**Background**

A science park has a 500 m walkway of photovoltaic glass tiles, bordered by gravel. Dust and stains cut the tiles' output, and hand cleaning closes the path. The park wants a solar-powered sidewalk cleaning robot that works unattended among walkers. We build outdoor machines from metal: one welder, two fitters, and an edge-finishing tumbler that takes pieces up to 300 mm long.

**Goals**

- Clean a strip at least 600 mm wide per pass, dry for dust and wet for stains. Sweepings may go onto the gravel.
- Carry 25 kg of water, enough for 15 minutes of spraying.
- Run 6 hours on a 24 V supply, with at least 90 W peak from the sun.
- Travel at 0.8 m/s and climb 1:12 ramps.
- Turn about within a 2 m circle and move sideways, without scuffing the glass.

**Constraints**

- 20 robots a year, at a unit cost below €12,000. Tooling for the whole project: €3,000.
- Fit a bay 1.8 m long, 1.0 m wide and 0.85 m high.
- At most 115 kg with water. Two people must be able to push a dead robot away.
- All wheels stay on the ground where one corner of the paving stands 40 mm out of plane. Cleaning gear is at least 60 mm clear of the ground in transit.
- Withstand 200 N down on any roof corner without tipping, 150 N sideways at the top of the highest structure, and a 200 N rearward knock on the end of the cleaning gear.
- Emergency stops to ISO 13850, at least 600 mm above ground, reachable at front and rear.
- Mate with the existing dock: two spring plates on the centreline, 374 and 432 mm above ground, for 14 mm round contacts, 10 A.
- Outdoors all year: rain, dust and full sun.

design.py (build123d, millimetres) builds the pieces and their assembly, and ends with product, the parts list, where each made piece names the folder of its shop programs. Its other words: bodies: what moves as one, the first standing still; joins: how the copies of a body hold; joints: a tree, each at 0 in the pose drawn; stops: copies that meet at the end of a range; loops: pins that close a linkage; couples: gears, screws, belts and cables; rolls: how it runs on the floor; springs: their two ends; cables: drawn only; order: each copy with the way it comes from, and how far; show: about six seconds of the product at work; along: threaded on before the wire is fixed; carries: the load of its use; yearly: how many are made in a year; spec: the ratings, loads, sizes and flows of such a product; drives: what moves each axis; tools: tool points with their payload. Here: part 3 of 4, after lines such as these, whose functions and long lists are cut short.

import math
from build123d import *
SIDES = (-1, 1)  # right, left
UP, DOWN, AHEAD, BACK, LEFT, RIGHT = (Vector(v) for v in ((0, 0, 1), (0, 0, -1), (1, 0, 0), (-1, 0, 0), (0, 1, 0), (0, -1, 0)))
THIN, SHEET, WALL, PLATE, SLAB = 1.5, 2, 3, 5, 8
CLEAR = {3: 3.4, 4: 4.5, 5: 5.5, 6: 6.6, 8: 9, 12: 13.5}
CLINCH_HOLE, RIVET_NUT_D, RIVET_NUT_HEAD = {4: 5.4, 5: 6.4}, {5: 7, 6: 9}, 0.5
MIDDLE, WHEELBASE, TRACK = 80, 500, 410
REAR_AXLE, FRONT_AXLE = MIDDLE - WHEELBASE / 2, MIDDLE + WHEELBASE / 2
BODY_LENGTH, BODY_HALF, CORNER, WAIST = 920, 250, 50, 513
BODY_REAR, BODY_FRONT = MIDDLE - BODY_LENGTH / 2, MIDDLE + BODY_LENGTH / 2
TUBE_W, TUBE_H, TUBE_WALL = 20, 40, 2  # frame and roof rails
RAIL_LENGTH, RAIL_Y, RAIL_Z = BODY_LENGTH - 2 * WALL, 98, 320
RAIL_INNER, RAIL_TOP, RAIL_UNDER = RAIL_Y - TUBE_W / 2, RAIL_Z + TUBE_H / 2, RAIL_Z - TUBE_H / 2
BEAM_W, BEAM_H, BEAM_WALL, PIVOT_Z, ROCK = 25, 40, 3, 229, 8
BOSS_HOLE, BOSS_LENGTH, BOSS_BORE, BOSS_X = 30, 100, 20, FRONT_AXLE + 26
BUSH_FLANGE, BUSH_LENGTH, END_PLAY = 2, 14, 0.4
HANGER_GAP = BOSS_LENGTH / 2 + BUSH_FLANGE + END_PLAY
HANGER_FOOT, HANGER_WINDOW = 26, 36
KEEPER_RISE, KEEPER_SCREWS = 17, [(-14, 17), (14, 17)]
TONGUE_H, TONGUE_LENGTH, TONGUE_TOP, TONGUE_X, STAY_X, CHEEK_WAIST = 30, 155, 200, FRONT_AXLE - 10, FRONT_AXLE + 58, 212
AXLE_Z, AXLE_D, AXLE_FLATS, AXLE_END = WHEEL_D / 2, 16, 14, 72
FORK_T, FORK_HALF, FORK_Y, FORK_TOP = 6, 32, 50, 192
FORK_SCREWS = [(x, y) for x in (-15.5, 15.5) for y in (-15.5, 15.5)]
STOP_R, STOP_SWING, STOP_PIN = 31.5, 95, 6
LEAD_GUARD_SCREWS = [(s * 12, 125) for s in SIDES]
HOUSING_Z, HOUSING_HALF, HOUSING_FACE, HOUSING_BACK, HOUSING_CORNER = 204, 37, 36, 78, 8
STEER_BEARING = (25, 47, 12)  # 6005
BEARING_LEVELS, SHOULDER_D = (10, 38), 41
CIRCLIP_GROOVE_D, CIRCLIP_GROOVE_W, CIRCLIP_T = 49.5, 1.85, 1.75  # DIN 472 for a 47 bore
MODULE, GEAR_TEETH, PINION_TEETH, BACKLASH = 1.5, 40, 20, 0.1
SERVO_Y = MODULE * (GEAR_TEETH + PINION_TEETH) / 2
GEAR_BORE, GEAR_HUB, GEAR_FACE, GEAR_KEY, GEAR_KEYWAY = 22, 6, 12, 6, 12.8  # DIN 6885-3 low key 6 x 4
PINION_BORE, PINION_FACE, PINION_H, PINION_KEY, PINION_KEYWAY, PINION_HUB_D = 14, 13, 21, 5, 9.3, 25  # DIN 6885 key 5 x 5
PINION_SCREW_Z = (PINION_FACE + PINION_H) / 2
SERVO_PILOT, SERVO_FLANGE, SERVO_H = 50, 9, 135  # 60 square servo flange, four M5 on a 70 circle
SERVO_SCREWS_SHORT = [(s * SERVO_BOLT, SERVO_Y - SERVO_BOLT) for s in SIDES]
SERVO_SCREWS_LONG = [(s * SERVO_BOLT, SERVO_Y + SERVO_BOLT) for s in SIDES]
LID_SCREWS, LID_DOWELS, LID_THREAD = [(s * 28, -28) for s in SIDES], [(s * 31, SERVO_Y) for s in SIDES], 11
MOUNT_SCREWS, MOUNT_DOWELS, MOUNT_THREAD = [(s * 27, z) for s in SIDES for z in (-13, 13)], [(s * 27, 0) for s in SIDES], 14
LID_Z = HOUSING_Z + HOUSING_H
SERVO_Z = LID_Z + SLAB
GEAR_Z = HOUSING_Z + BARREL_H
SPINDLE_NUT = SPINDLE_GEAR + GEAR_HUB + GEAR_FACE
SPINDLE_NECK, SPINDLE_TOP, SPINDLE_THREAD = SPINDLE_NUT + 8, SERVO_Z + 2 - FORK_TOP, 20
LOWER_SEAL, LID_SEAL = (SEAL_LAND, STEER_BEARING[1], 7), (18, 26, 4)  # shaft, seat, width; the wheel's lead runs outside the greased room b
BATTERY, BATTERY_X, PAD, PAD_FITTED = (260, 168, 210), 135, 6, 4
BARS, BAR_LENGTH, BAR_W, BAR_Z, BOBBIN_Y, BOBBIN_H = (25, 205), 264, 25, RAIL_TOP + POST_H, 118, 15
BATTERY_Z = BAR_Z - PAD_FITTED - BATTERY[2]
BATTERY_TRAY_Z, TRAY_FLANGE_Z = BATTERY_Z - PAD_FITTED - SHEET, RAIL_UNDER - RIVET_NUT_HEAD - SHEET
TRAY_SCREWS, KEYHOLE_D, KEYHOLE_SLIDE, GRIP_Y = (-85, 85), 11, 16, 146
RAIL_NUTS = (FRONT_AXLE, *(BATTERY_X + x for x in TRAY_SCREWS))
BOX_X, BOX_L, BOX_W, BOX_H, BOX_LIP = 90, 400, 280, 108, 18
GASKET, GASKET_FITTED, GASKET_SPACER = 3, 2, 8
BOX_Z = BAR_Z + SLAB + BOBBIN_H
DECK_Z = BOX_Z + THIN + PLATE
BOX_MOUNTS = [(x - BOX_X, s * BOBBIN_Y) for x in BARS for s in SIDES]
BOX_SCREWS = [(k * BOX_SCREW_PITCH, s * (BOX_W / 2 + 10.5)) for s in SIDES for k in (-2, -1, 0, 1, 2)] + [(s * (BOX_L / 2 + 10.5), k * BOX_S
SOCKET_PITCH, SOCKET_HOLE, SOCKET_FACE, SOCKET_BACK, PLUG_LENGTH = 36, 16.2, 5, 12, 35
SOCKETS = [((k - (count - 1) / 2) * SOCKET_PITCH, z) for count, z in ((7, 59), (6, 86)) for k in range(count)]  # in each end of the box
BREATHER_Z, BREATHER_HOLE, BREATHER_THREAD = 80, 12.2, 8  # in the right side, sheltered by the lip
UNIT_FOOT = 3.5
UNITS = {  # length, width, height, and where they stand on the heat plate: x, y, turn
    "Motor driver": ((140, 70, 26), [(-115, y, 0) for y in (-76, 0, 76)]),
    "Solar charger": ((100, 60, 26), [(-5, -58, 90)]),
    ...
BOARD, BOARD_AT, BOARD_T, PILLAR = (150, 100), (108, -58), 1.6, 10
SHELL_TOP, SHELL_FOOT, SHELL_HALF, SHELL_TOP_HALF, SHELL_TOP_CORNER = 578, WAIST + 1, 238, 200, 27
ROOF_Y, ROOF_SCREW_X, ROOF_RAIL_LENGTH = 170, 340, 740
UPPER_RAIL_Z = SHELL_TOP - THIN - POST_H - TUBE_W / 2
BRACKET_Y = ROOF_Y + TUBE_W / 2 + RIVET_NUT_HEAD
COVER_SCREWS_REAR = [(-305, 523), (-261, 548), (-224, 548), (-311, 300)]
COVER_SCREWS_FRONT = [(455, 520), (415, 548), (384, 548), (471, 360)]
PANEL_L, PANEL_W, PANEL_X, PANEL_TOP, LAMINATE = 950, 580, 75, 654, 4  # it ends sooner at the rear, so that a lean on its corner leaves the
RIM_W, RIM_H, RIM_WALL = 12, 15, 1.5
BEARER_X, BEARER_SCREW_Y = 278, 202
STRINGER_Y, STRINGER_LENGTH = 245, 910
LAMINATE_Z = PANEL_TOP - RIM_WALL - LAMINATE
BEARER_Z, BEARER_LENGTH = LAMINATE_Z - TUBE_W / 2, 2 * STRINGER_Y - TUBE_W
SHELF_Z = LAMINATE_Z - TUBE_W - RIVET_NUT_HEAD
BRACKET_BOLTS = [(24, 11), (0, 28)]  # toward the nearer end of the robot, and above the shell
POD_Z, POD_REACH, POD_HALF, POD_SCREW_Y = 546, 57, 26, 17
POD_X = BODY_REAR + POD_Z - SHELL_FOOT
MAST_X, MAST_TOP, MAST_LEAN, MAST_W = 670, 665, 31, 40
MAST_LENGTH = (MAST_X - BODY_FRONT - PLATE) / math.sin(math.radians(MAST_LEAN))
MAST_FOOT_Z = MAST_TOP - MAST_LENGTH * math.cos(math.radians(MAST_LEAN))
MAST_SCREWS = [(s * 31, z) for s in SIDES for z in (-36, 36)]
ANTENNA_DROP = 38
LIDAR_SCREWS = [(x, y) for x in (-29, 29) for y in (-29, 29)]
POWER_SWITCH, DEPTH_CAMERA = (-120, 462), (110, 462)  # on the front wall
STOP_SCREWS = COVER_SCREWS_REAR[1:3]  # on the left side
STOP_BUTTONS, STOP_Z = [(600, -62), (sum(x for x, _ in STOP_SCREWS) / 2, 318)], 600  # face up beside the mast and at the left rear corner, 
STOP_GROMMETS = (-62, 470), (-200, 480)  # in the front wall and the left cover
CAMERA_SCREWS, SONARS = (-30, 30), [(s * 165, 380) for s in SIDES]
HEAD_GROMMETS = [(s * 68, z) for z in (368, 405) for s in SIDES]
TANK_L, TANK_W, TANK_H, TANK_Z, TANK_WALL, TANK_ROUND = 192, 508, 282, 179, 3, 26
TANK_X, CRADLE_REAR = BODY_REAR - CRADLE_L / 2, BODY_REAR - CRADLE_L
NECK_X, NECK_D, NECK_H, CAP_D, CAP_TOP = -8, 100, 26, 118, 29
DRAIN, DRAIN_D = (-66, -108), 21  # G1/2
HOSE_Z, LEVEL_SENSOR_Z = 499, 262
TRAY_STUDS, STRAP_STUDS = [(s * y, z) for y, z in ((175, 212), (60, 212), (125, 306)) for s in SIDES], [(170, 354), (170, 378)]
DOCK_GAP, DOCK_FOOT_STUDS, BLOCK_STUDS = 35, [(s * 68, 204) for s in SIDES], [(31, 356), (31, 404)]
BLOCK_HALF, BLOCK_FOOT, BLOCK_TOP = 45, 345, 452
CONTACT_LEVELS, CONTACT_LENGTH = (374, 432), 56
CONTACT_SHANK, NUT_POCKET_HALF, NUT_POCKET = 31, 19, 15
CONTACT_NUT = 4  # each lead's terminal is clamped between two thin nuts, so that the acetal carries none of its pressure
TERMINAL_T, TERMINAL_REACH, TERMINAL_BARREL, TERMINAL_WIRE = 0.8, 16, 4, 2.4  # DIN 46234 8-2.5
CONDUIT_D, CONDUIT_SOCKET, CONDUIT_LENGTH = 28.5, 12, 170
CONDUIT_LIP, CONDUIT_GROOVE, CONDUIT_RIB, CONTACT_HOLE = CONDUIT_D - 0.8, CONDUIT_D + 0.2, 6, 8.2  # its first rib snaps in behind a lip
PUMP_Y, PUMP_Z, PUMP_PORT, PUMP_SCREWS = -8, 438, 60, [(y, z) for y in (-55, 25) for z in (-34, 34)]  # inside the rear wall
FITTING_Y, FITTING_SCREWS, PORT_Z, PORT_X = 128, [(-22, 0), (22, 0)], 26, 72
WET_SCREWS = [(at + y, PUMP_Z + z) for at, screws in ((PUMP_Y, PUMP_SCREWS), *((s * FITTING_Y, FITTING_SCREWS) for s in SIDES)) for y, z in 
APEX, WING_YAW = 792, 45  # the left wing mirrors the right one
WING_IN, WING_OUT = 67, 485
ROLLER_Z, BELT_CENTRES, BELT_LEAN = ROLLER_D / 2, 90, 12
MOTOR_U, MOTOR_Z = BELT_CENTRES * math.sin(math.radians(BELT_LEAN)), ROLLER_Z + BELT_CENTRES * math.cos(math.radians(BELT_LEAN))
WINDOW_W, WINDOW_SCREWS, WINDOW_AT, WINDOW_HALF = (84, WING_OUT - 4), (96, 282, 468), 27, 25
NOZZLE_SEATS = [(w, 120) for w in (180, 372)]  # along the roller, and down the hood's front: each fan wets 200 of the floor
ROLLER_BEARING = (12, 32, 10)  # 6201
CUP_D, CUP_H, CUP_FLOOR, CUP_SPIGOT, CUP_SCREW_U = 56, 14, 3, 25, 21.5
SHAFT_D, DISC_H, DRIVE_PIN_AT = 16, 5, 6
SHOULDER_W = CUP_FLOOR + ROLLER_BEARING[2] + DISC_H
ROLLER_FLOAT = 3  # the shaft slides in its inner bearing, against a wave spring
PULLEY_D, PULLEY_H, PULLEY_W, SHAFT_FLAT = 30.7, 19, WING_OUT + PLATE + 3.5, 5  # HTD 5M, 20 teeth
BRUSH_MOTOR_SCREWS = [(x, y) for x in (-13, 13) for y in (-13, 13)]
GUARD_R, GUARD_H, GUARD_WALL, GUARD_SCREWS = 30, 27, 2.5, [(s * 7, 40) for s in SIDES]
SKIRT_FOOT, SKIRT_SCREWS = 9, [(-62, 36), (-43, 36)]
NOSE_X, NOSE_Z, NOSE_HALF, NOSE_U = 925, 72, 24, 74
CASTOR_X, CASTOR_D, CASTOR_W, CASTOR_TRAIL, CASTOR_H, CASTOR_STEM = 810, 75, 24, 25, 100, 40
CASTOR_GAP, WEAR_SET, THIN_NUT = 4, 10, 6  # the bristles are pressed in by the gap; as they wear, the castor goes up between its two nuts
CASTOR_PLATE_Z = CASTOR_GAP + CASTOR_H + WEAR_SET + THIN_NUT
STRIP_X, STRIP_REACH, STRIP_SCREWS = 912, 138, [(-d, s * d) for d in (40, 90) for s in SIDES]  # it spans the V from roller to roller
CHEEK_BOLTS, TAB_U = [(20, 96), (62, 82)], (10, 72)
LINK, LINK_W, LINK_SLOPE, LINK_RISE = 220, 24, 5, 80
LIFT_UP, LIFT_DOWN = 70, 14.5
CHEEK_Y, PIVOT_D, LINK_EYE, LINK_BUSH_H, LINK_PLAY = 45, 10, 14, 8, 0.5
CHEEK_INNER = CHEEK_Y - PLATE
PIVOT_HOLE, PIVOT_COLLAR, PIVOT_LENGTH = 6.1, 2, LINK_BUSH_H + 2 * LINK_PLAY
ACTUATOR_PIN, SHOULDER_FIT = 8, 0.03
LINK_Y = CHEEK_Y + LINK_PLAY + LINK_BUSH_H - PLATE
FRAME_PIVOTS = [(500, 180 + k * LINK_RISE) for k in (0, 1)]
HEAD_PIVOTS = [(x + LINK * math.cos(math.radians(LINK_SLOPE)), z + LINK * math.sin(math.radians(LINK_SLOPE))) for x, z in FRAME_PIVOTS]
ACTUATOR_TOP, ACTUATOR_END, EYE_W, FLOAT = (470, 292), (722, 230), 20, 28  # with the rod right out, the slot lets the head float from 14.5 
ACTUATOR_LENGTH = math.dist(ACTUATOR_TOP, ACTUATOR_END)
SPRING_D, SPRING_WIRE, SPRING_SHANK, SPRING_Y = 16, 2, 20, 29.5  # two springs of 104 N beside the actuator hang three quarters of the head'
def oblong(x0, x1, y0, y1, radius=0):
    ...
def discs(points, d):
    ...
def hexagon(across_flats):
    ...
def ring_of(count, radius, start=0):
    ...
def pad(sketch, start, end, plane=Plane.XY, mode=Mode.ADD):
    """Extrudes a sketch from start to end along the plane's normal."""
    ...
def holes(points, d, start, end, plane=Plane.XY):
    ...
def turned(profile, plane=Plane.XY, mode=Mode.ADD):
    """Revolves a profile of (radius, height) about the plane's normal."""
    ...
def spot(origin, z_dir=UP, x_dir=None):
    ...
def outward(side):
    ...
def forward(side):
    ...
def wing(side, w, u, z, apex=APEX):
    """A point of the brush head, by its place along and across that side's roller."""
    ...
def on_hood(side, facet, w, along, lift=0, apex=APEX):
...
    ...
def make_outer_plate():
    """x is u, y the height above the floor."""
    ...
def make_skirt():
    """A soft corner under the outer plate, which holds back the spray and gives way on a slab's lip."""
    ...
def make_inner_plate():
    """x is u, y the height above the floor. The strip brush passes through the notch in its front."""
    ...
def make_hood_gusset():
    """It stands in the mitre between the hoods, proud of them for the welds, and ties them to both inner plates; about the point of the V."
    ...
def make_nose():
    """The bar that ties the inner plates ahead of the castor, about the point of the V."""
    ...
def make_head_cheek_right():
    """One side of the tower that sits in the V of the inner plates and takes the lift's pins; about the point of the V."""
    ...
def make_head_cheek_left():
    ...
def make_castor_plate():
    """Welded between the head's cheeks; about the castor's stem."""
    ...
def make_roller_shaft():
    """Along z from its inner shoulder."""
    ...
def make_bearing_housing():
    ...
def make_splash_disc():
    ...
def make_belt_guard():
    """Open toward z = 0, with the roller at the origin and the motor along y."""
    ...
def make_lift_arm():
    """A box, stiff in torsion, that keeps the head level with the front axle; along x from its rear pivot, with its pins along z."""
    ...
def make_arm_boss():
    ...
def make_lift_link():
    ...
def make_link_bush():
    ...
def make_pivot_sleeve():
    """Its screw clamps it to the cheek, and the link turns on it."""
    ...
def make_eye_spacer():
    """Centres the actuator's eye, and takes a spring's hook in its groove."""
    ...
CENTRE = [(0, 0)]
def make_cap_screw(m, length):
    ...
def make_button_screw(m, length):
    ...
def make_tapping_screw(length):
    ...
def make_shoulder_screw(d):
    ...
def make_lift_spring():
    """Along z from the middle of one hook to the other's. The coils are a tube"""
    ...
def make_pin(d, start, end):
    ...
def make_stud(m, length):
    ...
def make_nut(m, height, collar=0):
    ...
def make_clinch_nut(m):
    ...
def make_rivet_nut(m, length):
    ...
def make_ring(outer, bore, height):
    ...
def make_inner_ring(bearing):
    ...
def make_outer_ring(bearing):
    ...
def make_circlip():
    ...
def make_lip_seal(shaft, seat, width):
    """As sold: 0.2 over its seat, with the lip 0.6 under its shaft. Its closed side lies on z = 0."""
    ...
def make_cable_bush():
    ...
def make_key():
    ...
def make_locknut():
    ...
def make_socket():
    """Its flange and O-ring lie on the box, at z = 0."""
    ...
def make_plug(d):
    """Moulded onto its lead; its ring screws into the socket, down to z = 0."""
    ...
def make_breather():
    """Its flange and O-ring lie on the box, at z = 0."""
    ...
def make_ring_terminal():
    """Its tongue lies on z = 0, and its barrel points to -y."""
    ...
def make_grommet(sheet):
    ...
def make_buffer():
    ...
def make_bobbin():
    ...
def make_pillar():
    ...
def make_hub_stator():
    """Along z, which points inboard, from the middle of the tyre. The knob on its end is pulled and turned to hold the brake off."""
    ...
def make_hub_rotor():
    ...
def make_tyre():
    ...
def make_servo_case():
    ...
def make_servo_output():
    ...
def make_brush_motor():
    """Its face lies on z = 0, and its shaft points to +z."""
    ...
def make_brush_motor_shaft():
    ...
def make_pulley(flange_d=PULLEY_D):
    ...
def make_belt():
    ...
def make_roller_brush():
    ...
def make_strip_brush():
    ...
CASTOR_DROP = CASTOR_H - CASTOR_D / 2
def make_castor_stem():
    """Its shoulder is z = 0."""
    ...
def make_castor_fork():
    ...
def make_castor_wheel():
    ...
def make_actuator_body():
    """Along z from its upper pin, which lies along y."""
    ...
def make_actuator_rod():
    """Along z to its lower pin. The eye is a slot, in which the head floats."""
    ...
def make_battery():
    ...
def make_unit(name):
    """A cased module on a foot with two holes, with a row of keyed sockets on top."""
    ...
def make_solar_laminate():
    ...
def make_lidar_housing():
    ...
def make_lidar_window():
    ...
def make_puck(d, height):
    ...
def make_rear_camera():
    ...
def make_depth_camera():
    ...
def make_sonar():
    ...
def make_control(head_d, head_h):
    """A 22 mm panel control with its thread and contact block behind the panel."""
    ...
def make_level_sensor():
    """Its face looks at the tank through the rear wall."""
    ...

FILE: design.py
def make_tank():
    x, y = TANK_L / 2, TANK_W / 2
    with BuildPart() as tank:
        pad(oblong(-x, x, -y, y), 0, TANK_H)
        fillet(tank.edges(), TANK_ROUND)
        with BuildPart(mode=Mode.SUBTRACT) as room:
            pad(oblong(TANK_WALL - x, x - TANK_WALL, TANK_WALL - y, y - TANK_WALL), TANK_WALL, TANK_H - TANK_WALL)
            fillet(room.edges(), TANK_ROUND - TANK_WALL)
        pad(discs([(NECK_X, 0)], NECK_D), TANK_H, TANK_H + NECK_H)
        holes([(NECK_X, 0)], NECK_D - 10, TANK_H - TANK_WALL, TANK_H + NECK_H)
        pad(discs([DRAIN], 30), TANK_WALL, 12)
        holes([DRAIN], DRAIN_D, 0, 12)
    return tank.part


def make_tank_cap():
    """z = 0 is the top of the tank."""
    r = CAP_D / 2
    with BuildPart() as cap:
        turned([(7, NECK_H), (NECK_D / 2, NECK_H), (NECK_D / 2, 8), (r, 8), (r, CAP_TOP + 3, 3), (r - 9, CAP_TOP + 3), (r - 11, CAP_TOP), (7, CAP_TOP)])
        holes(ring_of(16, r + 3), 8, 12, CAP_TOP + 3)
    return cap.part


ELBOW_LEVEL, ELBOW_REACH, ELBOW_TAIL = HOSE_Z - TANK_Z - TANK_H - CAP_TOP + 2, 26, 24


def make_cap_elbow():
    """It swivels in the cap, and has a barb for the soft dip hose; z = 0 is the top of the cap."""
    with BuildPart() as elbow:
        turned([(0, ELBOW_LEVEL + 7), (9, ELBOW_LEVEL + 7, 3), (9, 0), (7, 0), (7, NECK_H - CAP_TOP), (9, NECK_H - CAP_TOP), (9, -8), (3.6, -8),
                (3.6, 6 - ELBOW_TAIL), (4.4, 6 - ELBOW_TAIL), (3.4, -ELBOW_TAIL), (0, -ELBOW_TAIL)])
        pad(discs([(0, ELBOW_LEVEL)], 11), 0, ELBOW_REACH, Plane.YZ)
        holes(CENTRE, 5, -ELBOW_TAIL, ELBOW_LEVEL + 3)
        holes([(0, ELBOW_LEVEL)], 5, 0, ELBOW_REACH, Plane.YZ)
    return elbow.part


def make_drain_valve():
    """Screwed in upward, along +z."""
    with BuildPart() as valve:
        turned([(0, 11), (DRAIN_D / 2, 11), (DRAIN_D / 2, 0), (14, 0), (14, -14), (16, -16), (16, -38), (9, -42), (9, -56), (0, -56)])
        pad(discs([(0, -27)], 14), -24, 0, Plane.YZ)
        pad(oblong(-26, 26, -33, -21, 5), -30, -24, Plane.YZ)
        holes(CENTRE, 12, -20, 11)
        holes(CENTRE, 12, -56, -34)
    return valve.part


def make_pump():
    """On the rear wall: z stands off the wall, y is up."""
    ports = [(PUMP_PORT, s * PORT_Z) for s in SIDES]
    with BuildPart() as pump:
        pad(oblong(-65, 35, -42, 42, 6), 0, 4)
        pad(discs([(0, 29)], 54), -75, PUMP_PORT - 20, Plane.YZ)
        pad(oblong(PUMP_PORT - 20, PUMP_PORT + 20, -34, 34, 8), 2, 58)
        pad(discs(ports, 11), 58, PORT_X)
        holes(ports, HOSE_D, 58, PORT_X)
        holes(PUMP_SCREWS, CLEAR[4], 0, 4)
    return pump.part


def make_fitting(bowl_d, outlets):
    """Strainer or valve: a foot on the rear wall, a body with push-in ports, and a bowl or coil between them."""
    ports = [(0, PORT_Z), *[(x, -PORT_Z) for x in outlets]]
    with BuildPart() as fitting:
        pad(oblong(-29, 29, -12, 12, 5), 0, 4)
        pad(oblong(-14, 14, -36, 36, 10), 0, 34)
        pad(discs(CENTRE, bowl_d), 34, 68)
        pad(discs(ports, 11), 34, PORT_X)
        holes(ports, HOSE_D, 20, PORT_X)
        holes(FITTING_SCREWS, CLEAR[4], 0, 4)
    return fitting.part


NOZZLE_PORT, VALVE_OUTLETS, HOSE_D = 17, (-6, 6), 8


def make_nozzle():
    """A flat-fan nozzle with an M10 x 1 bulkhead thread under a push-in tee, which lies along x."""
    with BuildPart() as nozzle:
        turned([(0, -14), (3, -14), (4, -10), (5, -10), (5, 0), (5.5, 0), (5.5, NOZZLE_PORT), (0, NOZZLE_PORT)])
        pad(hexagon(14), 0, 6)
        pad(discs([(0, NOZZLE_PORT)], 13), -17, 17, Plane.YZ)
        holes([(0, NOZZLE_PORT)], HOSE_D, -17, 17, Plane.YZ)
        holes(CENTRE, 4, -11, NOZZLE_PORT)
        holes(CENTRE, 0.7, -14, -11)
    return nozzle.part


def make_blanking_plug():
    with BuildPart() as plug:
        turned([(0, 8), (5, 8, 1), (5, 0), (HOSE_D / 2, 0), (HOSE_D / 2, -11), (HOSE_D / 2 - 1, -12), (0, -12)])
    return plug.part


def make_conduit():
    r, valley = CONDUIT_D / 2, CONDUIT_D / 2 - 1.5
    first = [(valley, 0), (r, 3), (r, CONDUIT_RIB - 0.1), (valley, CONDUIT_RIB - 0.1), (valley, CONDUIT_SOCKET), (r, CONDUIT_SOCKET + 1.5)]
    ribs = [p for z in range(CONDUIT_SOCKET + 6, CONDUIT_LENGTH - 8, 10) for p in ((r, z), (valley, z + 1.5), (r, z + 3))]
    with BuildPart() as conduit:
        turned([(11.5, 0), *first, *ribs, (r, CONDUIT_LENGTH), (11.5, CONDUIT_LENGTH)])
    return conduit.part


# ---------------------------------------------------------------- Where the copies stand

WHEELS = ("rear right", "rear left", "front right", "front left")
HANDS = ("right", "left")
MODULES = [Location((x, s * TRACK / 2, 0), (0, 0, 90 + 90 * s)) for x in (REAR_AXLE, FRONT_AXLE) for s in SIDES]
REAR_INSIDE, FRONT_OUTSIDE = spot((BODY_REAR + WALL, 0, 0), AHEAD), spot((BODY_FRONT, 0, 0), AHEAD)
FLIP = Rot(180, 0, 0)
HUB, PINION = spot((0, 0, AXLE_Z), LEFT), Location((0, SERVO_Y, 0), (0, 0, 180 / PINION_TEETH))
PINION_Z = GEAR_Z + GEAR_HUB - (PINION_FACE - GEAR_FACE) / 2
BOX, DECK = Pos(BOX_X, 0, BOX_Z), Pos(BOX_X, 0, DECK_Z)
LID_LEVEL = BOX_H + THIN + GASKET_FITTED
MAST_WAY = Vector(math.sin(math.radians(MAST_LEAN)), 0, math.cos(math.radians(MAST_LEAN)))
MAST = spot((BODY_FRONT + PLATE, 0, MAST_FOOT_Z), MAST_WAY, LEFT.cross(MAST_WAY))
LIDAR = Pos(MAST_X, 0, MAST_TOP + PLATE)
TANK = Pos(TANK_X, 0, TANK_Z)
DOCK_X = CRADLE_REAR - DOCK_GAP
BLOCK = spot((DOCK_X, 0, BLOCK_FOOT), AHEAD)
TERMINALS = [spot((CRADLE_REAR - NUT_POCKET + CONTACT_NUT, 0, z), AHEAD) for z in CONTACT_LEVELS]
POD = Pos(POD_X, 0, POD_Z)
KEEPER = spot((BOSS_X + HANGER_GAP + SLAB, 0, PIVOT_Z), AHEAD)
ACTUATOR_WAY = Vector(ACTUATOR_END[0] - ACTUATOR_TOP[0], 0, ACTUATOR_END[1] - ACTUATOR_TOP[1]).normalized()
LINK_WAY = Vector(math.cos(math.radians(LINK_SLOPE)), 0, math.sin(math.radians(LINK_SLOPE)))
BRACKETS = {hand: [Location((MIDDLE + end * BEARER_X, -end * s * BRACKET_Y, SHELL_TOP), (0, 0, 90 + 90 * end)) for end in SIDES] for s, hand in zip(SIDES, HANDS)}
ROOF_BOLTS = [(MIDDLE + end * (BEARER_X + x), SHELL_TOP + z) for end in SIDES for x, z in BRACKET_BOLTS]
SHELVES = [(MIDDLE + end * BEARER_X, s * BEARER_SCREW_Y) for end in SIDES for s in SIDES]
ROOF_POSTS = [MIDDLE + end * ROOF_SCREW_X for end in SIDES]
WALL_STUDS = TRAY_STUDS + [(s * y, z) for s in SIDES for y, z in STRAP_STUDS]
DOCK_STUDS = DOCK_FOOT_STUDS + [(s * y, z) for s in SIDES for y, z in BLOCK_STUDS]


def grid(base, points, z=0, turn=Location()):
    return [base * Pos(x, y, z) * turn for x, y in points]


def in_modules(*local):
    return [module * place for module in MODULES for place in local]


def on_roller(side, w, inward=False, u=0, z=ROLLER_Z):
    return spot(wing(side, w, u, z), outward(side) * (-1 if inward else 1), forward(side))


def on_belt(side, w):
    """The roller at the origin, and the motor along y."""
    line = (wing(side, w, MOTOR_U, MOTOR_Z) - wing(side, w, 0, ROLLER_Z)).normalized()
    return spot(wing(side, w, 0, ROLLER_Z), outward(side), line.cross(outward(side)))


def upright(side, w):
    return spot(wing(side, w, 0, 0), forward(side).cross(UP), forward(side))


def at_ends(depth, turned_round=False):
    """At both ends of both rollers, this far in from the end plates and facing the brush."""
    return [on_roller(s, w, inward != turned_round) for s in SIDES for w, inward in ((WING_IN + depth, False), (WING_OUT - depth, True))]


def across(points, y, way=1):
    """On both sides of the robot, facing outward."""
    return [spot((x, s * y, z), LEFT * s * way) for x, z in points for s in SIDES]


SOCKET_SEATS = [BOX * spot((end * BOX_L / 2, y, z), AHEAD * end) for end in SIDES for y, z in SOCKETS]
FRONT_SOCKET = len(SOCKETS)
BREATHER = BOX * spot((0, -BOX_W / 2, BREATHER_Z), RIGHT)
MOTOR_LEADS, BATTERY_LEADS = (1, 5, *(FRONT_SOCKET + k for k in (1, 2, 4, 5))), (2, 4)
CONNECTORS = {"Motor": MOTOR_LEADS, "Battery": BATTERY_LEADS, "Lead": [k for k in range(len(SOCKET_SEATS)) if k not in MOTOR_LEADS + BATTERY_LEADS]}
STOPS = [Pos(x, y, STOP_Z) for x, y in STOP_BUTTONS]
COVER_FIXINGS = across(COVER_SCREWS_REAR + COVER_SCREWS_FRONT, BODY_HALF + SHEET)
STOP_FIXINGS = across(STOP_SCREWS, BODY_HALF + SHEET)[1::2]
CASTOR_SHOULDER = Pos(CASTOR_X, 0, CASTOR_GAP + CASTOR_H)
SKIRT_FIXINGS = [on_roller(s, WING_OUT + PLATE + WALL, False, u, z) for s in SIDES for u, z in SKIRT_SCREWS]
ROLLER_PULLEYS = [on_roller(s, PULLEY_W) for s in SIDES]
MOTOR_PULLEYS = [on_roller(s, PULLEY_W, False, MOTOR_U, MOTOR_Z) for s in SIDES]
SET_SCREW = spot((SHAFT_FLAT + 8, 0, PULLEY_H / 2), AHEAD)
NOZZLES = [on_hood(s, "front", *seat).location for s in SIDES for seat in NOZZLE_SEATS]
WINDOW_FIXINGS = [on_hood(s, "top", w, WINDOW_AT).location for s in SIDES for w in WINDOW_SCREWS]
ARM_PIVOTS, LINK_PIVOTS = zip(FRAME_PIVOTS, HEAD_PIVOTS)
ACTUATOR_PIVOTS = ACTUATOR_TOP, ACTUATOR_END


def along_actuator(point, y=0):
    return spot((point[0], y, point[1]), ACTUATOR_WAY, ACTUATOR_WAY.cross(RIGHT))


def rod_travel(rise):
    """How far the rod goes in to raise the head."""
    ahead = math.sqrt(LINK ** 2 - (LINK * LINK_WAY.Z + rise) ** 2) - LINK * LINK_WAY.X
    return round(ACTUATOR_LENGTH - math.dist(ACTUATOR_TOP, (ACTUATOR_END[0] + ahead, ACTUATOR_END[1] + rise)), 1)


PLACES = {
    # frame
    "Main rail": [Pos(MIDDLE, s * RAIL_Y, RAIL_Z) for s in SIDES],
    "Upper rail": [Pos(MIDDLE, s * ROOF_Y, UPPER_RAIL_Z) for s in SIDES],
    "Rear wall": [Pos(BODY_REAR, 0, 0)],
    "Front wall": [Pos(BODY_FRONT, 0, 0)],
    "Axle hanger": [spot((REAR_AXLE + s * BEAM_W / 2, 0, PIVOT_Z), AHEAD * s) for s in SIDES],

    "Rocker hanger": [spot((BOSS_X + s * HANGER_GAP, 0, PIVOT_Z), AHEAD * s) for s in SIDES],
    "Hanger tie": [Pos(BOSS_X, 0, PIVOT_Z + HANGER_WINDOW - PLATE - 2)],
    "Axle beam": [Pos(REAR_AXLE, 0, PIVOT_Z)],
    "Axle end plate": in_modules(Pos(0, 0, HOUSING_Z) * MOUNT_FACE.location),
    "Post": [Pos(x, s * y, z) for places, y, z in ((BARS, RAIL_Y, RAIL_TOP), (ROOF_POSTS, ROOF_Y, UPPER_RAIL_Z + TUBE_W / 2)) for s in SIDES for x in places],
    # rocker
    "Rocker beam": [Pos(FRONT_AXLE, 0, PIVOT_Z)],
    "Rocker boss": [spot((BOSS_X, 0, PIVOT_Z), AHEAD)],
    "Boss stay": [spot((STAY_X, 0, PIVOT_Z), AHEAD)],
    "Tongue": [Pos(TONGUE_X + TONGUE_LENGTH / 2, 0, TONGUE_TOP - TONGUE_H / 2)],
    "Lift cheek": [spot((FRONT_AXLE, s * (CHEEK_Y - PLATE / 2), 0), RIGHT) for s in SIDES],
    "Rocker bush": [spot((BOSS_X + s * (BOSS_LENGTH / 2 + BUSH_FLANGE), 0, PIVOT_Z), BACK * s) for s in SIDES],
    "Rocker pin": [KEEPER * Pos(0, 0, PIN_GROOVE[1] - 0.1) * FLIP],
    "Keeper": [KEEPER],
    "Keeper screw": grid(KEEPER, KEEPER_SCREWS, WALL),
    "Rail rivet nut": [spot((x, s * RAIL_Y, RAIL_UNDER), DOWN) for s in SIDES for x in RAIL_NUTS],
    "Buffer": [spot((FRONT_AXLE, s * RAIL_Y, RAIL_UNDER - RIVET_NUT_HEAD), DOWN) for s in SIDES],
    # steering units and wheels
    "Steering housing": in_modules(Pos(0, 0, HOUSING_Z)),
    "Steering lid": in_modules(Pos(0, 0, LID_Z)),
    "Steering bearing outer": in_modules(*[Pos(0, 0, HOUSING_Z + z) for z in BEARING_LEVELS]),
    "Steering bearing inner": in_modules(*[Pos(0, 0, HOUSING_Z + z) for z in BEARING_LEVELS]),
    "Bearing spacer": in_modules(Pos(0, 0, HOUSING_Z + BEARING_LEVELS[0] + STEER_BEARING[2])),
    "Circlip": in_modules(Pos(0, 0, HOUSING_Z + BEARING_LEVELS[0] - CIRCLIP_T)),
    "Lip seal": in_modules(Pos(0, 0, HOUSING_Z + 0.5)),
    "Spindle": in_modules(Pos(0, 0, FORK_TOP)),
    "Gear key": in_modules(Pos(0, 0, FORK_TOP) * KEY_SEAT.location),
    "Steering gear": in_modules(Pos(0, 0, GEAR_Z)),
    "Locknut": in_modules(Pos(0, 0, FORK_TOP + SPINDLE_NUT)),
    "Steering pinion": in_modules(Pos(0, 0, PINION_Z) * PINION),
    "Pinion screw": in_modules(Pos(0, 0, PINION_Z) * PINION * spot((-PINION_BORE / 2 - 5, 0, PINION_SCREW_Z), BACK)),
    "Steering servo": in_modules(Pos(0, SERVO_Y, SERVO_Z)),
    "Servo output": in_modules(Pos(0, 0, SERVO_Z) * PINION),
    "Lid dowel": in_modules(*grid(Location(), LID_DOWELS, LID_Z - DOWEL_DEPTH)),
    "Lid screw": in_modules(*grid(Location(), LID_SCREWS, SERVO_Z)),
    "Servo screw short": in_modules(*grid(Location(), SERVO_SCREWS_SHORT, SERVO_Z + SERVO_FLANGE)),
    "Servo screw long": in_modules(*grid(Location(), SERVO_SCREWS_LONG, SERVO_Z + SERVO_FLANGE)),
    "Mount dowel": in_modules(*grid(Pos(0, 0, HOUSING_Z) * MOUNT_FACE.location, MOUNT_DOWELS, -DOWEL_DEPTH)),
    "Mount screw": in_modules(*grid(Pos(0, 0, HOUSING_Z) * MOUNT_FACE.location, MOUNT_SCREWS, SLAB)),
    "Wheel bracket": in_modules(Pos(0, 0, FORK_TOP)),
    "Stop pin": in_modules(Pos(0, -STOP_R, FORK_TOP - FORK_T)),
    "Bracket screw": in_modules(*grid(Location(), FORK_SCREWS, FORK_TOP - FORK_T, FLIP)),
    "Lead guard": in_modules(Location()),
    "Lead guard screw": in_modules(*[spot((x, FORK_Y, z), LEFT) for x, z in LEAD_GUARD_SCREWS]),
    "Lid seal": in_modules(spot((0, 0, SERVO_Z), DOWN)),
    "Cable bush": in_modules(Pos(0, 0, FORK_TOP + SPINDLE_TOP)),
    "Hub stator": in_modules(HUB),
    "Hub rotor": in_modules(HUB),
    "Tyre": in_modules(HUB),
    "Axle nut": in_modules(HUB * Pos(0, 0, FORK_Y)),
    # battery and electronics
    "Battery tray": [Pos(BATTERY_X, 0, BATTERY_TRAY_Z)],
    "Tray screw": [spot((BATTERY_X + x, s * RAIL_Y, TRAY_FLANGE_Z), DOWN) for x in TRAY_SCREWS for s in SIDES],
    "Battery": [Pos(BATTERY_X, 0, BATTERY_Z)],
    "Battery pad": [Pos(BATTERY_X + x, 0, BATTERY_TRAY_Z + SHEET) for x in TRAY_SCREWS] + [Pos(x, 0, BAR_Z - PAD) for x in BARS],
    "Battery bar": [Pos(x, 0, BAR_Z) for x in BARS],
    "Bar screw": [Pos(x, s * RAIL_Y, BAR_Z + SLAB) for x in BARS for s in SIDES],
    "Rubber mount": grid(BOX, BOX_MOUNTS, -BOBBIN_H),
    "Electronics box": [BOX],
    "Heat plate": [DECK * Pos(0, 0, -PLATE)],
    "Box screw": grid(DECK, BOX_MOUNTS),
    **{name: [DECK * Location((x, y, 0), (0, 0, turn)) for x, y, turn in stands] for name, (_, stands) in UNITS.items()},
    "Unit screw": grid(DECK, [p for name in UNITS for p in unit_screws(name)], UNIT_FOOT),
    "Pillar": grid(DECK, PILLARS),
    "Controller board": grid(DECK, [BOARD_AT], PILLAR),
    "Board screw": grid(DECK, PILLARS, PILLAR + BOARD_T),
    **{f"{kind} socket": [SOCKET_SEATS[k] for k in numbers] for kind, numbers in CONNECTORS.items()},
    **{f"{kind} plug": [SOCKET_SEATS[k] * Pos(0, 0, SOCKET_FACE) for k in numbers] for kind, numbers in CONNECTORS.items()},
    "Socket nut": [seat * Pos(0, 0, -THIN) * FLIP for seat in SOCKET_SEATS],
    "Breather": [BREATHER],
    "Breather nut": [BREATHER * Pos(0, 0, -THIN) * FLIP],
    "Box gasket": [BOX * Pos(0, 0, BOX_H + THIN)],
    "Gasket spacer": grid(BOX, BOX_SCREWS, BOX_H + THIN),
    "Box lid": [BOX * Pos(0, 0, LID_LEVEL)],
    "Box clinch nut": grid(BOX, BOX_SCREWS, BOX_H, FLIP),
    "Box lid screw": grid(BOX, BOX_SCREWS, LID_LEVEL + THIN),
    # covers and roof
    "Top shell": [Pos(MIDDLE, 0, SHELL_TOP)],
    "Camera pod": [POD],
    "Pod screw": grid(POD * POD_FACE.location, [(s * POD_SCREW_Y, 0) for s in SIDES], -THIN, FLIP),
    "Rear camera": [POD * spot((-POD_REACH, 0, 0), BACK)],
    "Side cover right": [Pos(0, -BODY_HALF, 0)],
    "Side cover left": [Pos(0, BODY_HALF, 0)],
    "Cover clinch nut": across(COVER_SCREWS_REAR + COVER_SCREWS_FRONT, BODY_HALF - WALL, -1),
    "Cover screw": [p for p in COVER_FIXINGS if p not in STOP_FIXINGS],
    "Cover grommet": across(STOP_GROMMETS[1:], BODY_HALF + SHEET)[1:],
    "Stop bracket": [Pos(STOP_BUTTONS[1][0], BODY_HALF + SHEET, 0)],
    "Stop bracket screw": [p * Pos(0, 0, PLATE) for p in STOP_FIXINGS],
    "Roof rail": [Location((MIDDLE, s * ROOF_Y, SHELL_TOP + TUBE_H / 2), (0, 0, 90 + 90 * s)) for s in SIDES],
    "Roof screw": [Pos(x, s * ROOF_Y, SHELL_TOP + TUBE_WALL) for x in ROOF_POSTS for s in SIDES],
    "Roof bracket right": BRACKETS["right"],
    "Roof bracket left": BRACKETS["left"],
    "Rivet nut": across(ROOF_BOLTS, ROOF_Y + TUBE_W / 2),
    "Roof bolt": across(ROOF_BOLTS, BRACKET_Y + WALL),
    "Bearer": [Pos(MIDDLE + end * BEARER_X, 0, BEARER_Z) for end in SIDES],
    "Stringer": [Pos(PANEL_X, s * STRINGER_Y, BEARER_Z) for s in SIDES],
    "Bearer rivet nut": grid(Location(), SHELVES, SHELF_Z + RIVET_NUT_HEAD, FLIP),
    "Bearer screw": grid(Location(), SHELVES, SHELF_Z - WALL, FLIP),
    "Solar laminate": [Pos(PANEL_X, 0, LAMINATE_Z)],
    "Long rim": [Location((PANEL_X, s * PANEL_W / 2, PANEL_TOP - RIM_H / 2), (0, 0, 90 + 90 * s)) for s in SIDES],
    "Short rim": [Location((PANEL_X + s * PANEL_L / 2, 0, PANEL_TOP - RIM_H / 2), (0, 0, 90 * s)) for s in SIDES],
    # mast and front wall
    "Mast tube": [MAST],
    "Mast foot": grid(FRONT_OUTSIDE, [(0, MAST_FOOT_Z)]),
    "Mast top": [LIDAR * Pos(0, 0, -PLATE)],
    "Stop lug": STOPS[:1],
    "Mast screw": grid(FRONT_OUTSIDE * Pos(0, MAST_FOOT_Z), MAST_SCREWS, PLATE),
    "Mast clinch nut": grid(FRONT_OUTSIDE * Pos(0, MAST_FOOT_Z), MAST_SCREWS, -WALL, FLIP),
    "Lidar": [LIDAR],
    "Lidar window": [LIDAR * Pos(0, 0, 19)],
    "Lidar screw": grid(LIDAR, LIDAR_SCREWS, -PLATE, FLIP),
    "Antenna": [MAST * spot((-MAST_W / 2, 0, MAST_LENGTH - ANTENNA_DROP), BACK)],
    "Depth camera": grid(FRONT_OUTSIDE, [DEPTH_CAMERA]),
    "Camera screw": grid(FRONT_OUTSIDE * Pos(*DEPTH_CAMERA), [(y, 0) for y in CAMERA_SCREWS], -WALL, FLIP),
    "Ultrasonic sensor": grid(FRONT_OUTSIDE, SONARS),
    "Stop button": STOPS,
    "Power switch": grid(FRONT_OUTSIDE, [POWER_SWITCH]),
    "Ring nut": grid(FRONT_OUTSIDE, [POWER_SWITCH, *SONARS], -WALL, FLIP) + grid(REAR_INSIDE, [(0, LEVEL_SENSOR_Z)]) + [p * Pos(0, 0, -PLATE) * FLIP for p in STOPS],
    "Wall grommet": grid(FRONT_OUTSIDE, [(0, MAST_FOOT_Z), STOP_GROMMETS[0], *HEAD_GROMMETS]) + grid(REAR_INSIDE, [(0, HOSE_Z)]),
    # tank and water
    "Tank tray": [Pos(TANK_X, 0, 0)],
    "Tank strap right": [Pos(TANK_X, 0, 0)],
    "Tank strap left": [Pos(TANK_X, 0, 0)],
    "Cradle stud": [spot((BODY_REAR - WALL, y, z), AHEAD) for y, z in WALL_STUDS],
    "Cradle nut": grid(REAR_INSIDE, WALL_STUDS),
    "Dock stud": [spot((CRADLE_REAR + WALL, y, z), BACK) for y, z in DOCK_STUDS],
    "Dock nut": [spot((DOCK_X - WALL, y, z), BACK) for y, z in DOCK_STUDS],
    "Dock spacer": [spot((CRADLE_REAR, y, z), BACK) for y, z in DOCK_FOOT_STUDS],
    "Dock plate": [Pos(DOCK_X - WALL, 0, 0)],
    "Contact block": [BLOCK],
    "Contact": [spot((DOCK_X, 0, z), BACK) for z in CONTACT_LEVELS],
    "Contact nut": [p * Pos(0, 0, z) for z in (-CONTACT_NUT, TERMINAL_T) for p in TERMINALS],
    "Ring terminal": TERMINALS,
    "Conduit": [spot((DOCK_X + DOCK_GAP / 2, 0, BLOCK_FOOT + CONDUIT_SOCKET), DOWN)],
    "Tank": [TANK],
    "Tank cap": [TANK * Pos(NECK_X, 0, TANK_H)],
    "Cap elbow": [TANK * Pos(NECK_X, 0, TANK_H + CAP_TOP)],
    "Drain valve": grid(TANK, [DRAIN]),
    "Level sensor": grid(REAR_INSIDE, [(0, LEVEL_SENSOR_Z)], -WALL, FLIP),
    "Pump": grid(REAR_INSIDE, [(PUMP_Y, PUMP_Z)]),
    "Strainer": grid(REAR_INSIDE, [(-FITTING_Y, PUMP_Z)]),
    "Solenoid valve": grid(REAR_INSIDE, [(FITTING_Y, PUMP_Z)]),
    "Pump screw": grid(REAR_INSIDE, WET_SCREWS, 4),
    "Pump clinch nut": grid(REAR_INSIDE, WET_SCREWS, -WALL, FLIP),
    # brush head
    "Hood right": [Pos(APEX, 0, 0)],
    "Hood left": [Pos(APEX, 0, 0)],
    "Hood gusset": [Pos(APEX, 0, 0)],
    "Nose": [Pos(APEX, 0, 0)],
    "Head cheek right": [Pos(APEX, 0, 0)],
    "Head cheek left": [Pos(APEX, 0, 0)],
    "Castor plate": [Pos(CASTOR_X, 0, CASTOR_PLATE_Z)],
    "Outer plate": [upright(s, WING_OUT + PLATE / 2) for s in SIDES],
    "Inner plate": [upright(s, WING_IN - PLATE / 2) for s in SIDES],
    "Skirt": [upright(s, WING_OUT + PLATE + WALL / 2) for s in SIDES],
    "Skirt washer": SKIRT_FIXINGS,
    "Skirt screw": [p * Pos(0, 0, 1) for p in SKIRT_FIXINGS],
    "Cheek bolt": [on_roller(s, WING_IN - 2 * PLATE, True, u, z) for s in SIDES for u, z in CHEEK_BOLTS],
    "Cheek nut": [on_roller(s, WING_IN, False, u, z) for s in SIDES for u, z in CHEEK_BOLTS],
    "Window": [on_hood(s, "top", 0, WINDOW_AT).location for s in SIDES],
    "Window screw": [p * Pos(0, 0, WALL) for p in WINDOW_FIXINGS],
    "Window clinch nut": [p * Pos(0, 0, -SHEET) * FLIP for p in WINDOW_FIXINGS],
    "Nozzle": NOZZLES,
    "Nozzle nut": [p * Pos(0, 0, -SHEET) * FLIP for p in NOZZLES],
    "Blanking plug": [p * spot((17, 0, NOZZLE_PORT), AHEAD) for p in NOZZLES[1::2]],
    "Roller shaft": [on_roller(s, WING_IN + SHOULDER_W + ROLLER_FLOAT) for s in SIDES],
    "Roller brush": [on_roller(s, WING_IN + SHOULDER_W + ROLLER_FLOAT) for s in SIDES],
    "Drive pin": [on_roller(s, WING_OUT - SHOULDER_W - DRIVE_PIN_AT) * spot((-15, 0, 0), AHEAD) for s in SIDES],
    "Wave washer": [on_roller(s, WING_IN + SHOULDER_W) for s in SIDES],
    "Splash disc": at_ends(SHOULDER_W, True),
    "Roller bearing outer": at_ends(CUP_FLOOR),
    "Roller bearing inner": at_ends(CUP_FLOOR),
    "Bearing housing": at_ends(0),
    "Housing screw": [end * Pos(s * CUP_SCREW_U, 0, 0) for end in at_ends(-PLATE, True) for s in SIDES],
    "Brush motor": [on_belt(s, WING_OUT) * Pos(0, BELT_CENTRES) for s in SIDES],
    "Brush motor shaft": [on_roller(s, WING_OUT, False, MOTOR_U, MOTOR_Z) for s in SIDES],
    "Brush motor screw": [p for s in SIDES for p in grid(on_belt(s, WING_OUT) * Pos(0, BELT_CENTRES), BRUSH_MOTOR_SCREWS, PLATE)],
    "Roller pulley": ROLLER_PULLEYS,
    "Pulley": MOTOR_PULLEYS,
    "Pulley screw": [p * SET_SCREW for p in ROLLER_PULLEYS + MOTOR_PULLEYS],
    "Belt": [on_belt(s, PULLEY_W) for s in SIDES],
    "Belt guard": [on_belt(s, WING_OUT + PLATE) for s in SIDES],
    "Guard screw": [p for s in SIDES for p in grid(on_belt(s, WING_OUT + PLATE), GUARD_SCREWS, 20)],
    "Castor stem": [CASTOR_SHOULDER],
    "Castor fork": [CASTOR_SHOULDER],
    "Gauge wheel": [CASTOR_SHOULDER * spot((-CASTOR_TRAIL, 0, -CASTOR_DROP), LEFT)],
    "Setting nut": [Pos(CASTOR_X, 0, CASTOR_PLATE_Z - THIN_NUT)],
    "Castor nut": [Pos(CASTOR_X, 0, CASTOR_PLATE_Z + SLAB)],
    "Strip brush": [Pos(STRIP_X, 0, NOSE_Z - WALL)],
    "Nose screw": grid(Location(), [(STRIP_X + x, y) for x, y in STRIP_SCREWS], NOSE_Z),
    # lift
    "Lift arm": [spot((x, 0, z), LEFT, LINK_WAY) for x, z in ARM_PIVOTS[:1]],
    "Arm boss": [spot((x, 0, z), LEFT) for x, z in ARM_PIVOTS],
    "Arm pin": across(ARM_PIVOTS, CHEEK_Y)[::2],
    "Arm nut": across(ARM_PIVOTS, CHEEK_Y)[1::2],
    "Lift link": [spot((x, s * (LINK_Y + PLATE / 2), z), LEFT, LINK_WAY) for x, z in LINK_PIVOTS[:1] for s in SIDES],
    "Link bush": across(ARM_PIVOTS, CHEEK_INNER - LINK_PLAY, -1) + across(LINK_PIVOTS, CHEEK_Y + LINK_PLAY),
    "Pivot sleeve": across(LINK_PIVOTS, CHEEK_Y + PIVOT_LENGTH + PIVOT_COLLAR, -1),
    "Pivot screw": across(LINK_PIVOTS, CHEEK_Y + PIVOT_LENGTH + PIVOT_COLLAR),
    "Pivot nut": across(LINK_PIVOTS, CHEEK_INNER, -1),
    "Lift actuator": [along_actuator(ACTUATOR_TOP)],
    "Actuator rod": [along_actuator(ACTUATOR_END)],
    "Actuator pin": across(ACTUATOR_PIVOTS, CHEEK_Y)[::2],
    "Actuator nut": across(ACTUATOR_PIVOTS, CHEEK_Y)[1::2],
    "Eye spacer": across(ACTUATOR_PIVOTS, CHEEK_INNER, -1),
    "Lift spring": [along_actuator(ACTUATOR_TOP, s * SPRING_Y) for s in SIDES],
}


def placed(name, piece):
    return [place * piece for place in PLACES[name]]


if __name__ == "__main__":
    assembly = Compound(children=[
        *placed("Main rail", make_main_rail()),  # Main rail
        *placed("Upper rail", make_upper_rail()),  # Upper rail
        *placed("Rear wall", make_rear_wall()),  # Rear wall
        *placed("Front wall", make_front_wall()),  # Front wall
        *placed("Axle hanger", make_axle_hanger()),  # Axle hanger
        *placed("Rocker hanger", make_rocker_hanger()),  # Rocker hanger
        *placed("Hanger tie", make_hanger_tie()),  # Hanger tie
        *placed("Axle beam", make_axle_beam()),  # Axle beam
        *placed("Axle end plate", make_axle_end_plate()),  # Axle end plate
        *placed("Battery tray", make_battery_tray()),  # Battery tray
        *placed("Lift cheek", make_lift_cheek()),  # Lift cheek
        *placed("Post", make_post()),  # Post
        *placed("Rocker beam", make_rocker_beam()),  # Rocker beam
        *placed("Rocker boss", make_rocker_boss()),  # Rocker boss
        *placed("Boss stay", make_boss_stay()),  # Boss stay
        *placed("Tongue", make_tongue()),  # Tongue
        *placed("Rocker bush", make_rocker_bush()),  # Rocker bush
        *placed("Rocker pin", make_rocker_pin()),  # Rocker pin
        *placed("Keeper", make_keeper()),  # Keeper
        *placed("Steering housing", make_steering_housing()),  # Steering housing
        *placed("Steering lid", make_steering_lid()),  # Steering lid
        *placed("Bearing spacer", make_bearing_spacer()),  # Bearing spacer
        *placed("Spindle", make_spindle()),  # Spindle
        *placed("Steering gear", make_steering_gear()),  # Steering gear
        *placed("Steering pinion", make_steering_pinion()),  # Steering pinion
        *placed("Wheel bracket", make_wheel_bracket()),  # Wheel bracket
        *placed("Lead guard", make_lead_guard()),  # Lead guard
        *placed("Battery pad", make_battery_pad()),  # Battery pad
        *placed("Battery bar", make_battery_bar()),  # Battery bar
        *placed("Electronics box", make_electronics_box()),  # Electronics box
        *placed("Heat plate", make_heat_plate()),  # Heat plate
        *placed("Controller board", make_controller_board()),  # Controller board
        *placed("Box gasket", make_box_gasket()),  # Box gasket
        *placed("Box lid", make_box_lid()),  # Box lid
        *placed("Top shell", make_top_shell()),  # Top shell
        *placed("Camera pod", make_camera_pod()),  # Camera pod
        *placed("Side cover right", make_side_cover_right()),  # Side cover right
        *placed("Side cover left", make_side_cover_left()),  # Side cover left
        *placed("Stop bracket", make_stop_bracket()),  # Stop bracket
        *placed("Roof rail", make_roof_rail()),  # Roof rail
        *placed("Roof bracket right", make_roof_bracket_right()),  # Roof bracket right
        *placed("Roof bracket left", make_roof_bracket_left()),  # Roof bracket left
        *placed("Bearer", make_bearer()),  # Bearer
        *placed("Stringer", make_stringer()),  # Stringer
        *placed("Long rim", make_long_rim()),  # Long rim
        *placed("Short rim", make_short_rim()),  # Short rim
        *placed("Mast tube", make_mast_tube()),  # Mast tube
        *placed("Mast foot", make_mast_foot()),  # Mast foot
        *placed("Mast top", make_mast_top()),  # Mast top
        *placed("Stop lug", make_stop_lug()),  # Stop lug
        *placed("Tank tray", make_tank_tray()),  # Tank tray
        *placed("Tank strap right", make_tank_strap_right()),  # Tank strap right
        *placed("Tank strap left", make_tank_strap_left()),  # Tank strap left
        *placed("Dock spacer", make_dock_spacer()),  # Dock spacer
        *placed("Dock plate", make_dock_plate()),  # Dock plate
        *placed("Contact block", make_contact_block()),  # Contact block
        *placed("Contact", make_contact()),  # Contact
        *placed("Hood right", make_hood_right()),  # Hood right
        *placed("Hood left", make_hood_left()),  # Hood left
        *placed("Hood gusset", make_hood_gusset()),  # Hood gusset
        *placed("Nose", make_nose()),  # Nose
        *placed("Head cheek right", make_head_cheek_right()),  # Head cheek right
        *placed("Head cheek left", make_head_cheek_left()),  # Head cheek left
        *placed("Castor plate", make_castor_plate()),  # Castor plate
        *placed("Outer plate", make_outer_plate()),  # Outer plate
        *placed("Inner plate", make_inner_plate()),  # Inner plate
        *placed("Skirt", make_skirt()),  # Skirt
        *placed("Window", make_window()),  # Window
        *placed("Roller shaft", make_roller_shaft()),  # Roller shaft
        *placed("Splash disc", make_splash_disc()),  # Splash disc
        *placed("Bearing housing", make_bearing_housing()),  # Bearing housing
        *placed("Belt guard", make_belt_guard()),  # Belt guard
        *placed("Lift arm", make_lift_arm()),  # Lift arm
        *placed("Arm boss", make_arm_boss()),  # Arm boss
        *placed("Lift link", make_lift_link()),  # Lift link
        *placed("Link bush", make_link_bush()),  # Link bush
        *placed("Pivot sleeve", make_pivot_sleeve()),  # Pivot sleeve
        *placed("Eye spacer", make_eye_spacer()),  # Eye spacer
        *placed("Keeper screw", make_cap_screw(5, 10)),  # Keeper screw
        *placed("Buffer", make_buffer()),  # Buffer
        *placed("Rail rivet nut", make_rivet_nut(6, 14)),  # Rail rivet nut
        *placed("Tray screw", make_cap_screw(6, 16)),  # Tray screw
        *placed("Steering bearing outer", make_outer_ring(STEER_BEARING)),  # Steering bearing outer
        *placed("Steering bearing inner", make_inner_ring(STEER_BEARING)),  # Steering bearing inner
        *placed("Circlip", make_circlip()),  # Circlip
        *placed("Lid seal", make_lip_seal(*LID_SEAL)),  # Lid seal
        *placed("Lip seal", make_lip_seal(*LOWER_SEAL)),  # Lip seal
        *placed("Gear key", make_key()),  # Gear key
        *placed("Locknut", make_locknut()),  # Locknut
        *placed("Pinion screw", make_pin(4, -5, 0)),  # Pinion screw
        *placed("Steering servo", make_servo_case()),  # Steering servo
        *placed("Servo output", make_servo_output()),  # Servo output
        *placed("Lid dowel", make_pin(4, 0, 16)),  # Lid dowel
        *placed("Lid screw", make_cap_screw(5, 16)),  # Lid screw
        *placed("Servo screw short", make_cap_screw(5, 16)),  # Servo screw short
        *placed("Servo screw long", make_cap_screw(5, 25)),  # Servo screw long
        *placed("Mount dowel", make_pin(6, 0, 16)),  # Mount dowel
        *placed("Mount screw", make_cap_screw(8, 20)),  # Mount screw
        *placed("Stop pin", make_pin(STOP_PIN, 0, 22)),  # Stop pin
        *placed("Bracket screw", make_cap_screw(6, 16)),  # Bracket screw
        *placed("Lead guard screw", make_tapping_screw(13)),  # Lead guard screw
        *placed("Cable bush", make_cable_bush()),  # Cable bush
        *placed("Hub stator", make_hub_stator()),  # Hub stator
        *placed("Hub rotor", make_hub_rotor()),  # Hub rotor
        *placed("Tyre", make_tyre()),  # Tyre

        *placed("Axle nut", make_nut(16, 14.8, 4.8)),  # Axle nut
        *placed("Battery", make_battery()),  # Battery
        *placed("Bar screw", make_cap_screw(6, 20)),  # Bar screw
        *placed("Rubber mount", make_bobbin()),  # Rubber mount
        *placed("Box screw", make_cap_screw(6, 12)),  # Box screw
        *placed("Motor driver", make_unit("Motor driver")),  # Motor driver
        *placed("Solar charger", make_unit("Solar charger")),  # Solar charger
        *placed("Fuse block", make_unit("Fuse block")),  # Fuse block
        *placed("Contactor", make_unit("Contactor")),  # Contactor
        *placed("Converter", make_unit("Converter")),  # Converter
        *placed("Computer", make_unit("Computer")),  # Computer
        *placed("Unit screw", make_cap_screw(4, 8)),  # Unit screw
        *placed("Pillar", make_pillar()),  # Pillar
        *placed("Board screw", make_cap_screw(3, 6)),  # Board screw
        *placed("Motor socket", make_socket()),  # Motor socket
        *placed("Battery socket", make_socket()),  # Battery socket
        *placed("Lead socket", make_socket()),  # Lead socket
        *placed("Socket nut", make_nut(16, 8)),  # Socket nut
        *placed("Breather", make_breather()),  # Breather
        *placed("Breather nut", make_nut(12, THIN_NUT)),  # Breather nut
        *placed("Motor plug", make_plug(13)),  # Motor plug
        *placed("Battery plug", make_plug(18)),  # Battery plug
        *placed("Lead plug", make_plug(14.5)),  # Lead plug
        *placed("Box clinch nut", make_clinch_nut(4)),  # Box clinch nut
        *placed("Box lid screw", make_button_screw(4, 8)),  # Box lid screw
        *placed("Gasket spacer", make_ring(GASKET_SPACER, 4.3, GASKET_FITTED)),  # Gasket spacer
        *placed("Pod screw", make_tapping_screw(9.5)),  # Pod screw
        *placed("Rear camera", make_rear_camera()),  # Rear camera
        *placed("Cover clinch nut", make_clinch_nut(5)),  # Cover clinch nut
        *placed("Cover screw", make_button_screw(5, 10)),  # Cover screw
        *placed("Cover grommet", make_grommet(SHEET)),  # Cover grommet
        *placed("Stop bracket screw", make_button_screw(5, 16)),  # Stop bracket screw
        *placed("Roof screw", make_cap_screw(6, 16)),  # Roof screw
        *placed("Rivet nut", make_rivet_nut(5, 11)),  # Rivet nut
        *placed("Roof bolt", make_button_screw(5, 16)),  # Roof bolt
        *placed("Bearer rivet nut", make_rivet_nut(5, 11)),  # Bearer rivet nut
        *placed("Bearer screw", make_button_screw(5, 16)),  # Bearer screw
        *placed("Solar laminate", make_solar_laminate()),  # Solar laminate
        *placed("Mast screw", make_button_screw(5, 12)),  # Mast screw
        *placed("Mast clinch nut", make_clinch_nut(5)),  # Mast clinch nut
        *placed("Lidar", make_lidar_housing()),  # Lidar
        *placed("Lidar window", make_lidar_window()),  # Lidar window
        *placed("Lidar screw", make_button_screw(4, 12)),  # Lidar screw
        *placed("Antenna", make_puck(28, 16)),  # Antenna
        *placed("Depth camera", make_depth_camera()),  # Depth camera
        *placed("Camera screw", make_button_screw(4, 10)),  # Camera screw
        *placed("Ultrasonic sensor", make_sonar()),  # Ultrasonic sensor
        *placed("Stop button", make_control(40, 32)),  # Stop button
        *placed("Power switch", make_control(26, 20)),  # Power switch
        *placed("Ring nut", make_ring(30, 22, 6)),  # Ring nut
        *placed("Wall grommet", make_grommet(WALL)),  # Wall grommet
        *placed("Cradle stud", make_stud(6, 16)),  # Cradle stud
        *placed("Cradle nut", make_nut(6, 5.2, 1.8)),  # Cradle nut
        *placed("Dock stud", make_stud(5, 50)),  # Dock stud
        *placed("Dock nut", make_nut(5, 4.7, 1.5)),  # Dock nut
        *placed("Contact nut", make_nut(8, CONTACT_NUT)),  # Contact nut
        *placed("Ring terminal", make_ring_terminal()),  # Ring terminal
        *placed("Conduit", make_conduit()),  # Conduit
        *placed("Tank", make_tank()),  # Tank
        *placed("Tank cap", make_tank_cap()),  # Tank cap
        *placed("Cap elbow", make_cap_elbow()),  # Cap elbow
        *placed("Drain valve", make_drain_valve()),  # Drain valve
        *placed("Level sensor", make_level_sensor()),  # Level sensor
        *placed("Pump", make_pump()),  # Pump
        *placed("Strainer", make_fitting(30, [0])),  # Strainer
        *placed("Solenoid valve", make_fitting(28, VALVE_OUTLETS)),  # Solenoid valve
        *placed("Pump screw", make_cap_screw(4, 10)),  # Pump screw
        *placed("Pump clinch nut", make_clinch_nut(4)),  # Pump clinch nut
        *placed("Cheek bolt", make_cap_screw(6, 20)),  # Cheek bolt
        *placed("Cheek nut", make_nut(6, 5.2, 1.8)),  # Cheek nut
        *placed("Window screw", make_button_screw(4, 8)),  # Window screw
        *placed("Window clinch nut", make_clinch_nut(4)),  # Window clinch nut
        *placed("Nozzle", make_nozzle()),  # Nozzle
        *placed("Nozzle nut", make_nut(10, 5)),  # Nozzle nut
        *placed("Blanking plug", make_blanking_plug()),  # Blanking plug
        *placed("Roller brush", make_roller_brush()),  # Roller brush
        *placed("Drive pin", make_pin(4, 0, 30)),  # Drive pin
        *placed("Wave washer", make_ring(18, 13, ROLLER_FLOAT)),  # Wave washer
        *placed("Roller bearing outer", make_outer_ring(ROLLER_BEARING)),  # Roller bearing outer
        *placed("Roller bearing inner", make_inner_ring(ROLLER_BEARING)),  # Roller bearing inner
        *placed("Housing screw", make_button_screw(5, 16)),  # Housing screw
        *placed("Brush motor", make_brush_motor()),  # Brush motor
        *placed("Brush motor shaft", make_brush_motor_shaft()),  # Brush motor shaft
        *placed("Brush motor screw", make_button_screw(4, 12)),  # Brush motor screw
        *placed("Roller pulley", make_pulley()),  # Roller pulley
        *placed("Pulley", make_pulley(36)),  # Pulley
        *placed("Pulley screw", make_pin(4, -8, 0)),  # Pulley screw
        *placed("Belt", make_belt()),  # Belt
        *placed("Guard screw", make_cap_screw(4, 25)),  # Guard screw
        *placed("Skirt washer", make_ring(12, 4.3, 1)),  # Skirt washer
        *placed("Skirt screw", make_button_screw(4, 10)),  # Skirt screw
        *placed("Castor stem", make_castor_stem()),  # Castor stem
        *placed("Castor fork", make_castor_fork()),  # Castor fork
        *placed("Gauge wheel", make_castor_wheel()),  # Gauge wheel
        *placed("Setting nut", make_nut(12, THIN_NUT)),  # Setting nut
        *placed("Castor nut", make_nut(12, 10.8)),  # Castor nut
        *placed("Strip brush", make_strip_brush()),  # Strip brush
        *placed("Nose screw", make_button_screw(5, 10)),  # Nose screw
        *placed("Arm pin", make_shoulder_screw(PIVOT_D)),  # Arm pin
        *placed("Arm nut", make_nut(8, 6.8, 2.4)),  # Arm nut
        *placed("Pivot screw", make_button_screw(6, 25)),  # Pivot screw
        *placed("Pivot nut", make_nut(6, 5.2, 1.8)),  # Pivot nut
        *placed("Lift actuator", make_actuator_body()),  # Lift actuator
        *placed("Actuator rod", make_actuator_rod()),  # Actuator rod
        *placed("Actuator pin", make_shoulder_screw(ACTUATOR_PIN)),  # Actuator pin
        *placed("Actuator nut", make_nut(6, 5.2, 1.8)),  # Actuator nut
        *placed("Lift spring", make_lift_spring()),  # Lift spring
    ])


# ---------------------------------------------------------------- Pieces

SHEET_ALLOY, TUBE_ALLOY, STAINLESS, C45, ACETAL = "aluminium 5052-H32", "aluminium 6061-T6", "stainless steel 304", "steel C45", "acetal (POM)"
BLACK, WHITE, ANODISED = "#1b1c1e paint", "#f2f4f5 paint", "#1d1e20 anodised"
HUB_MOTOR = "hub motor 24 V 150 W, 160 mm solid tyre, with encoder, spring-applied brake and its hand release"
SERVO = "servo gearmotor 24 V 50 W, planetary 20:1, with absolute encoder and CAN driver"
BRUSH_MOTOR = "brushless gear motor 24 V 100 W, planetary 8:1, with Hall sensors"
ACTUATOR = f"linear actuator 24 V 500 N, {rod_travel(LIFT_UP) - rod_travel(-LIFT_DOWN):.0f} stroke, self-locking, with end switches and potentiometer"
LIDAR_NAME = "16-line lidar 12 V 9 W"
TANK_CAP = "vented screw cap 100 mm with swivel elbow for 8 mm hose"
CASTOR = "swivel castor 75 mm, PU wheel, threaded stem M12 x 40"
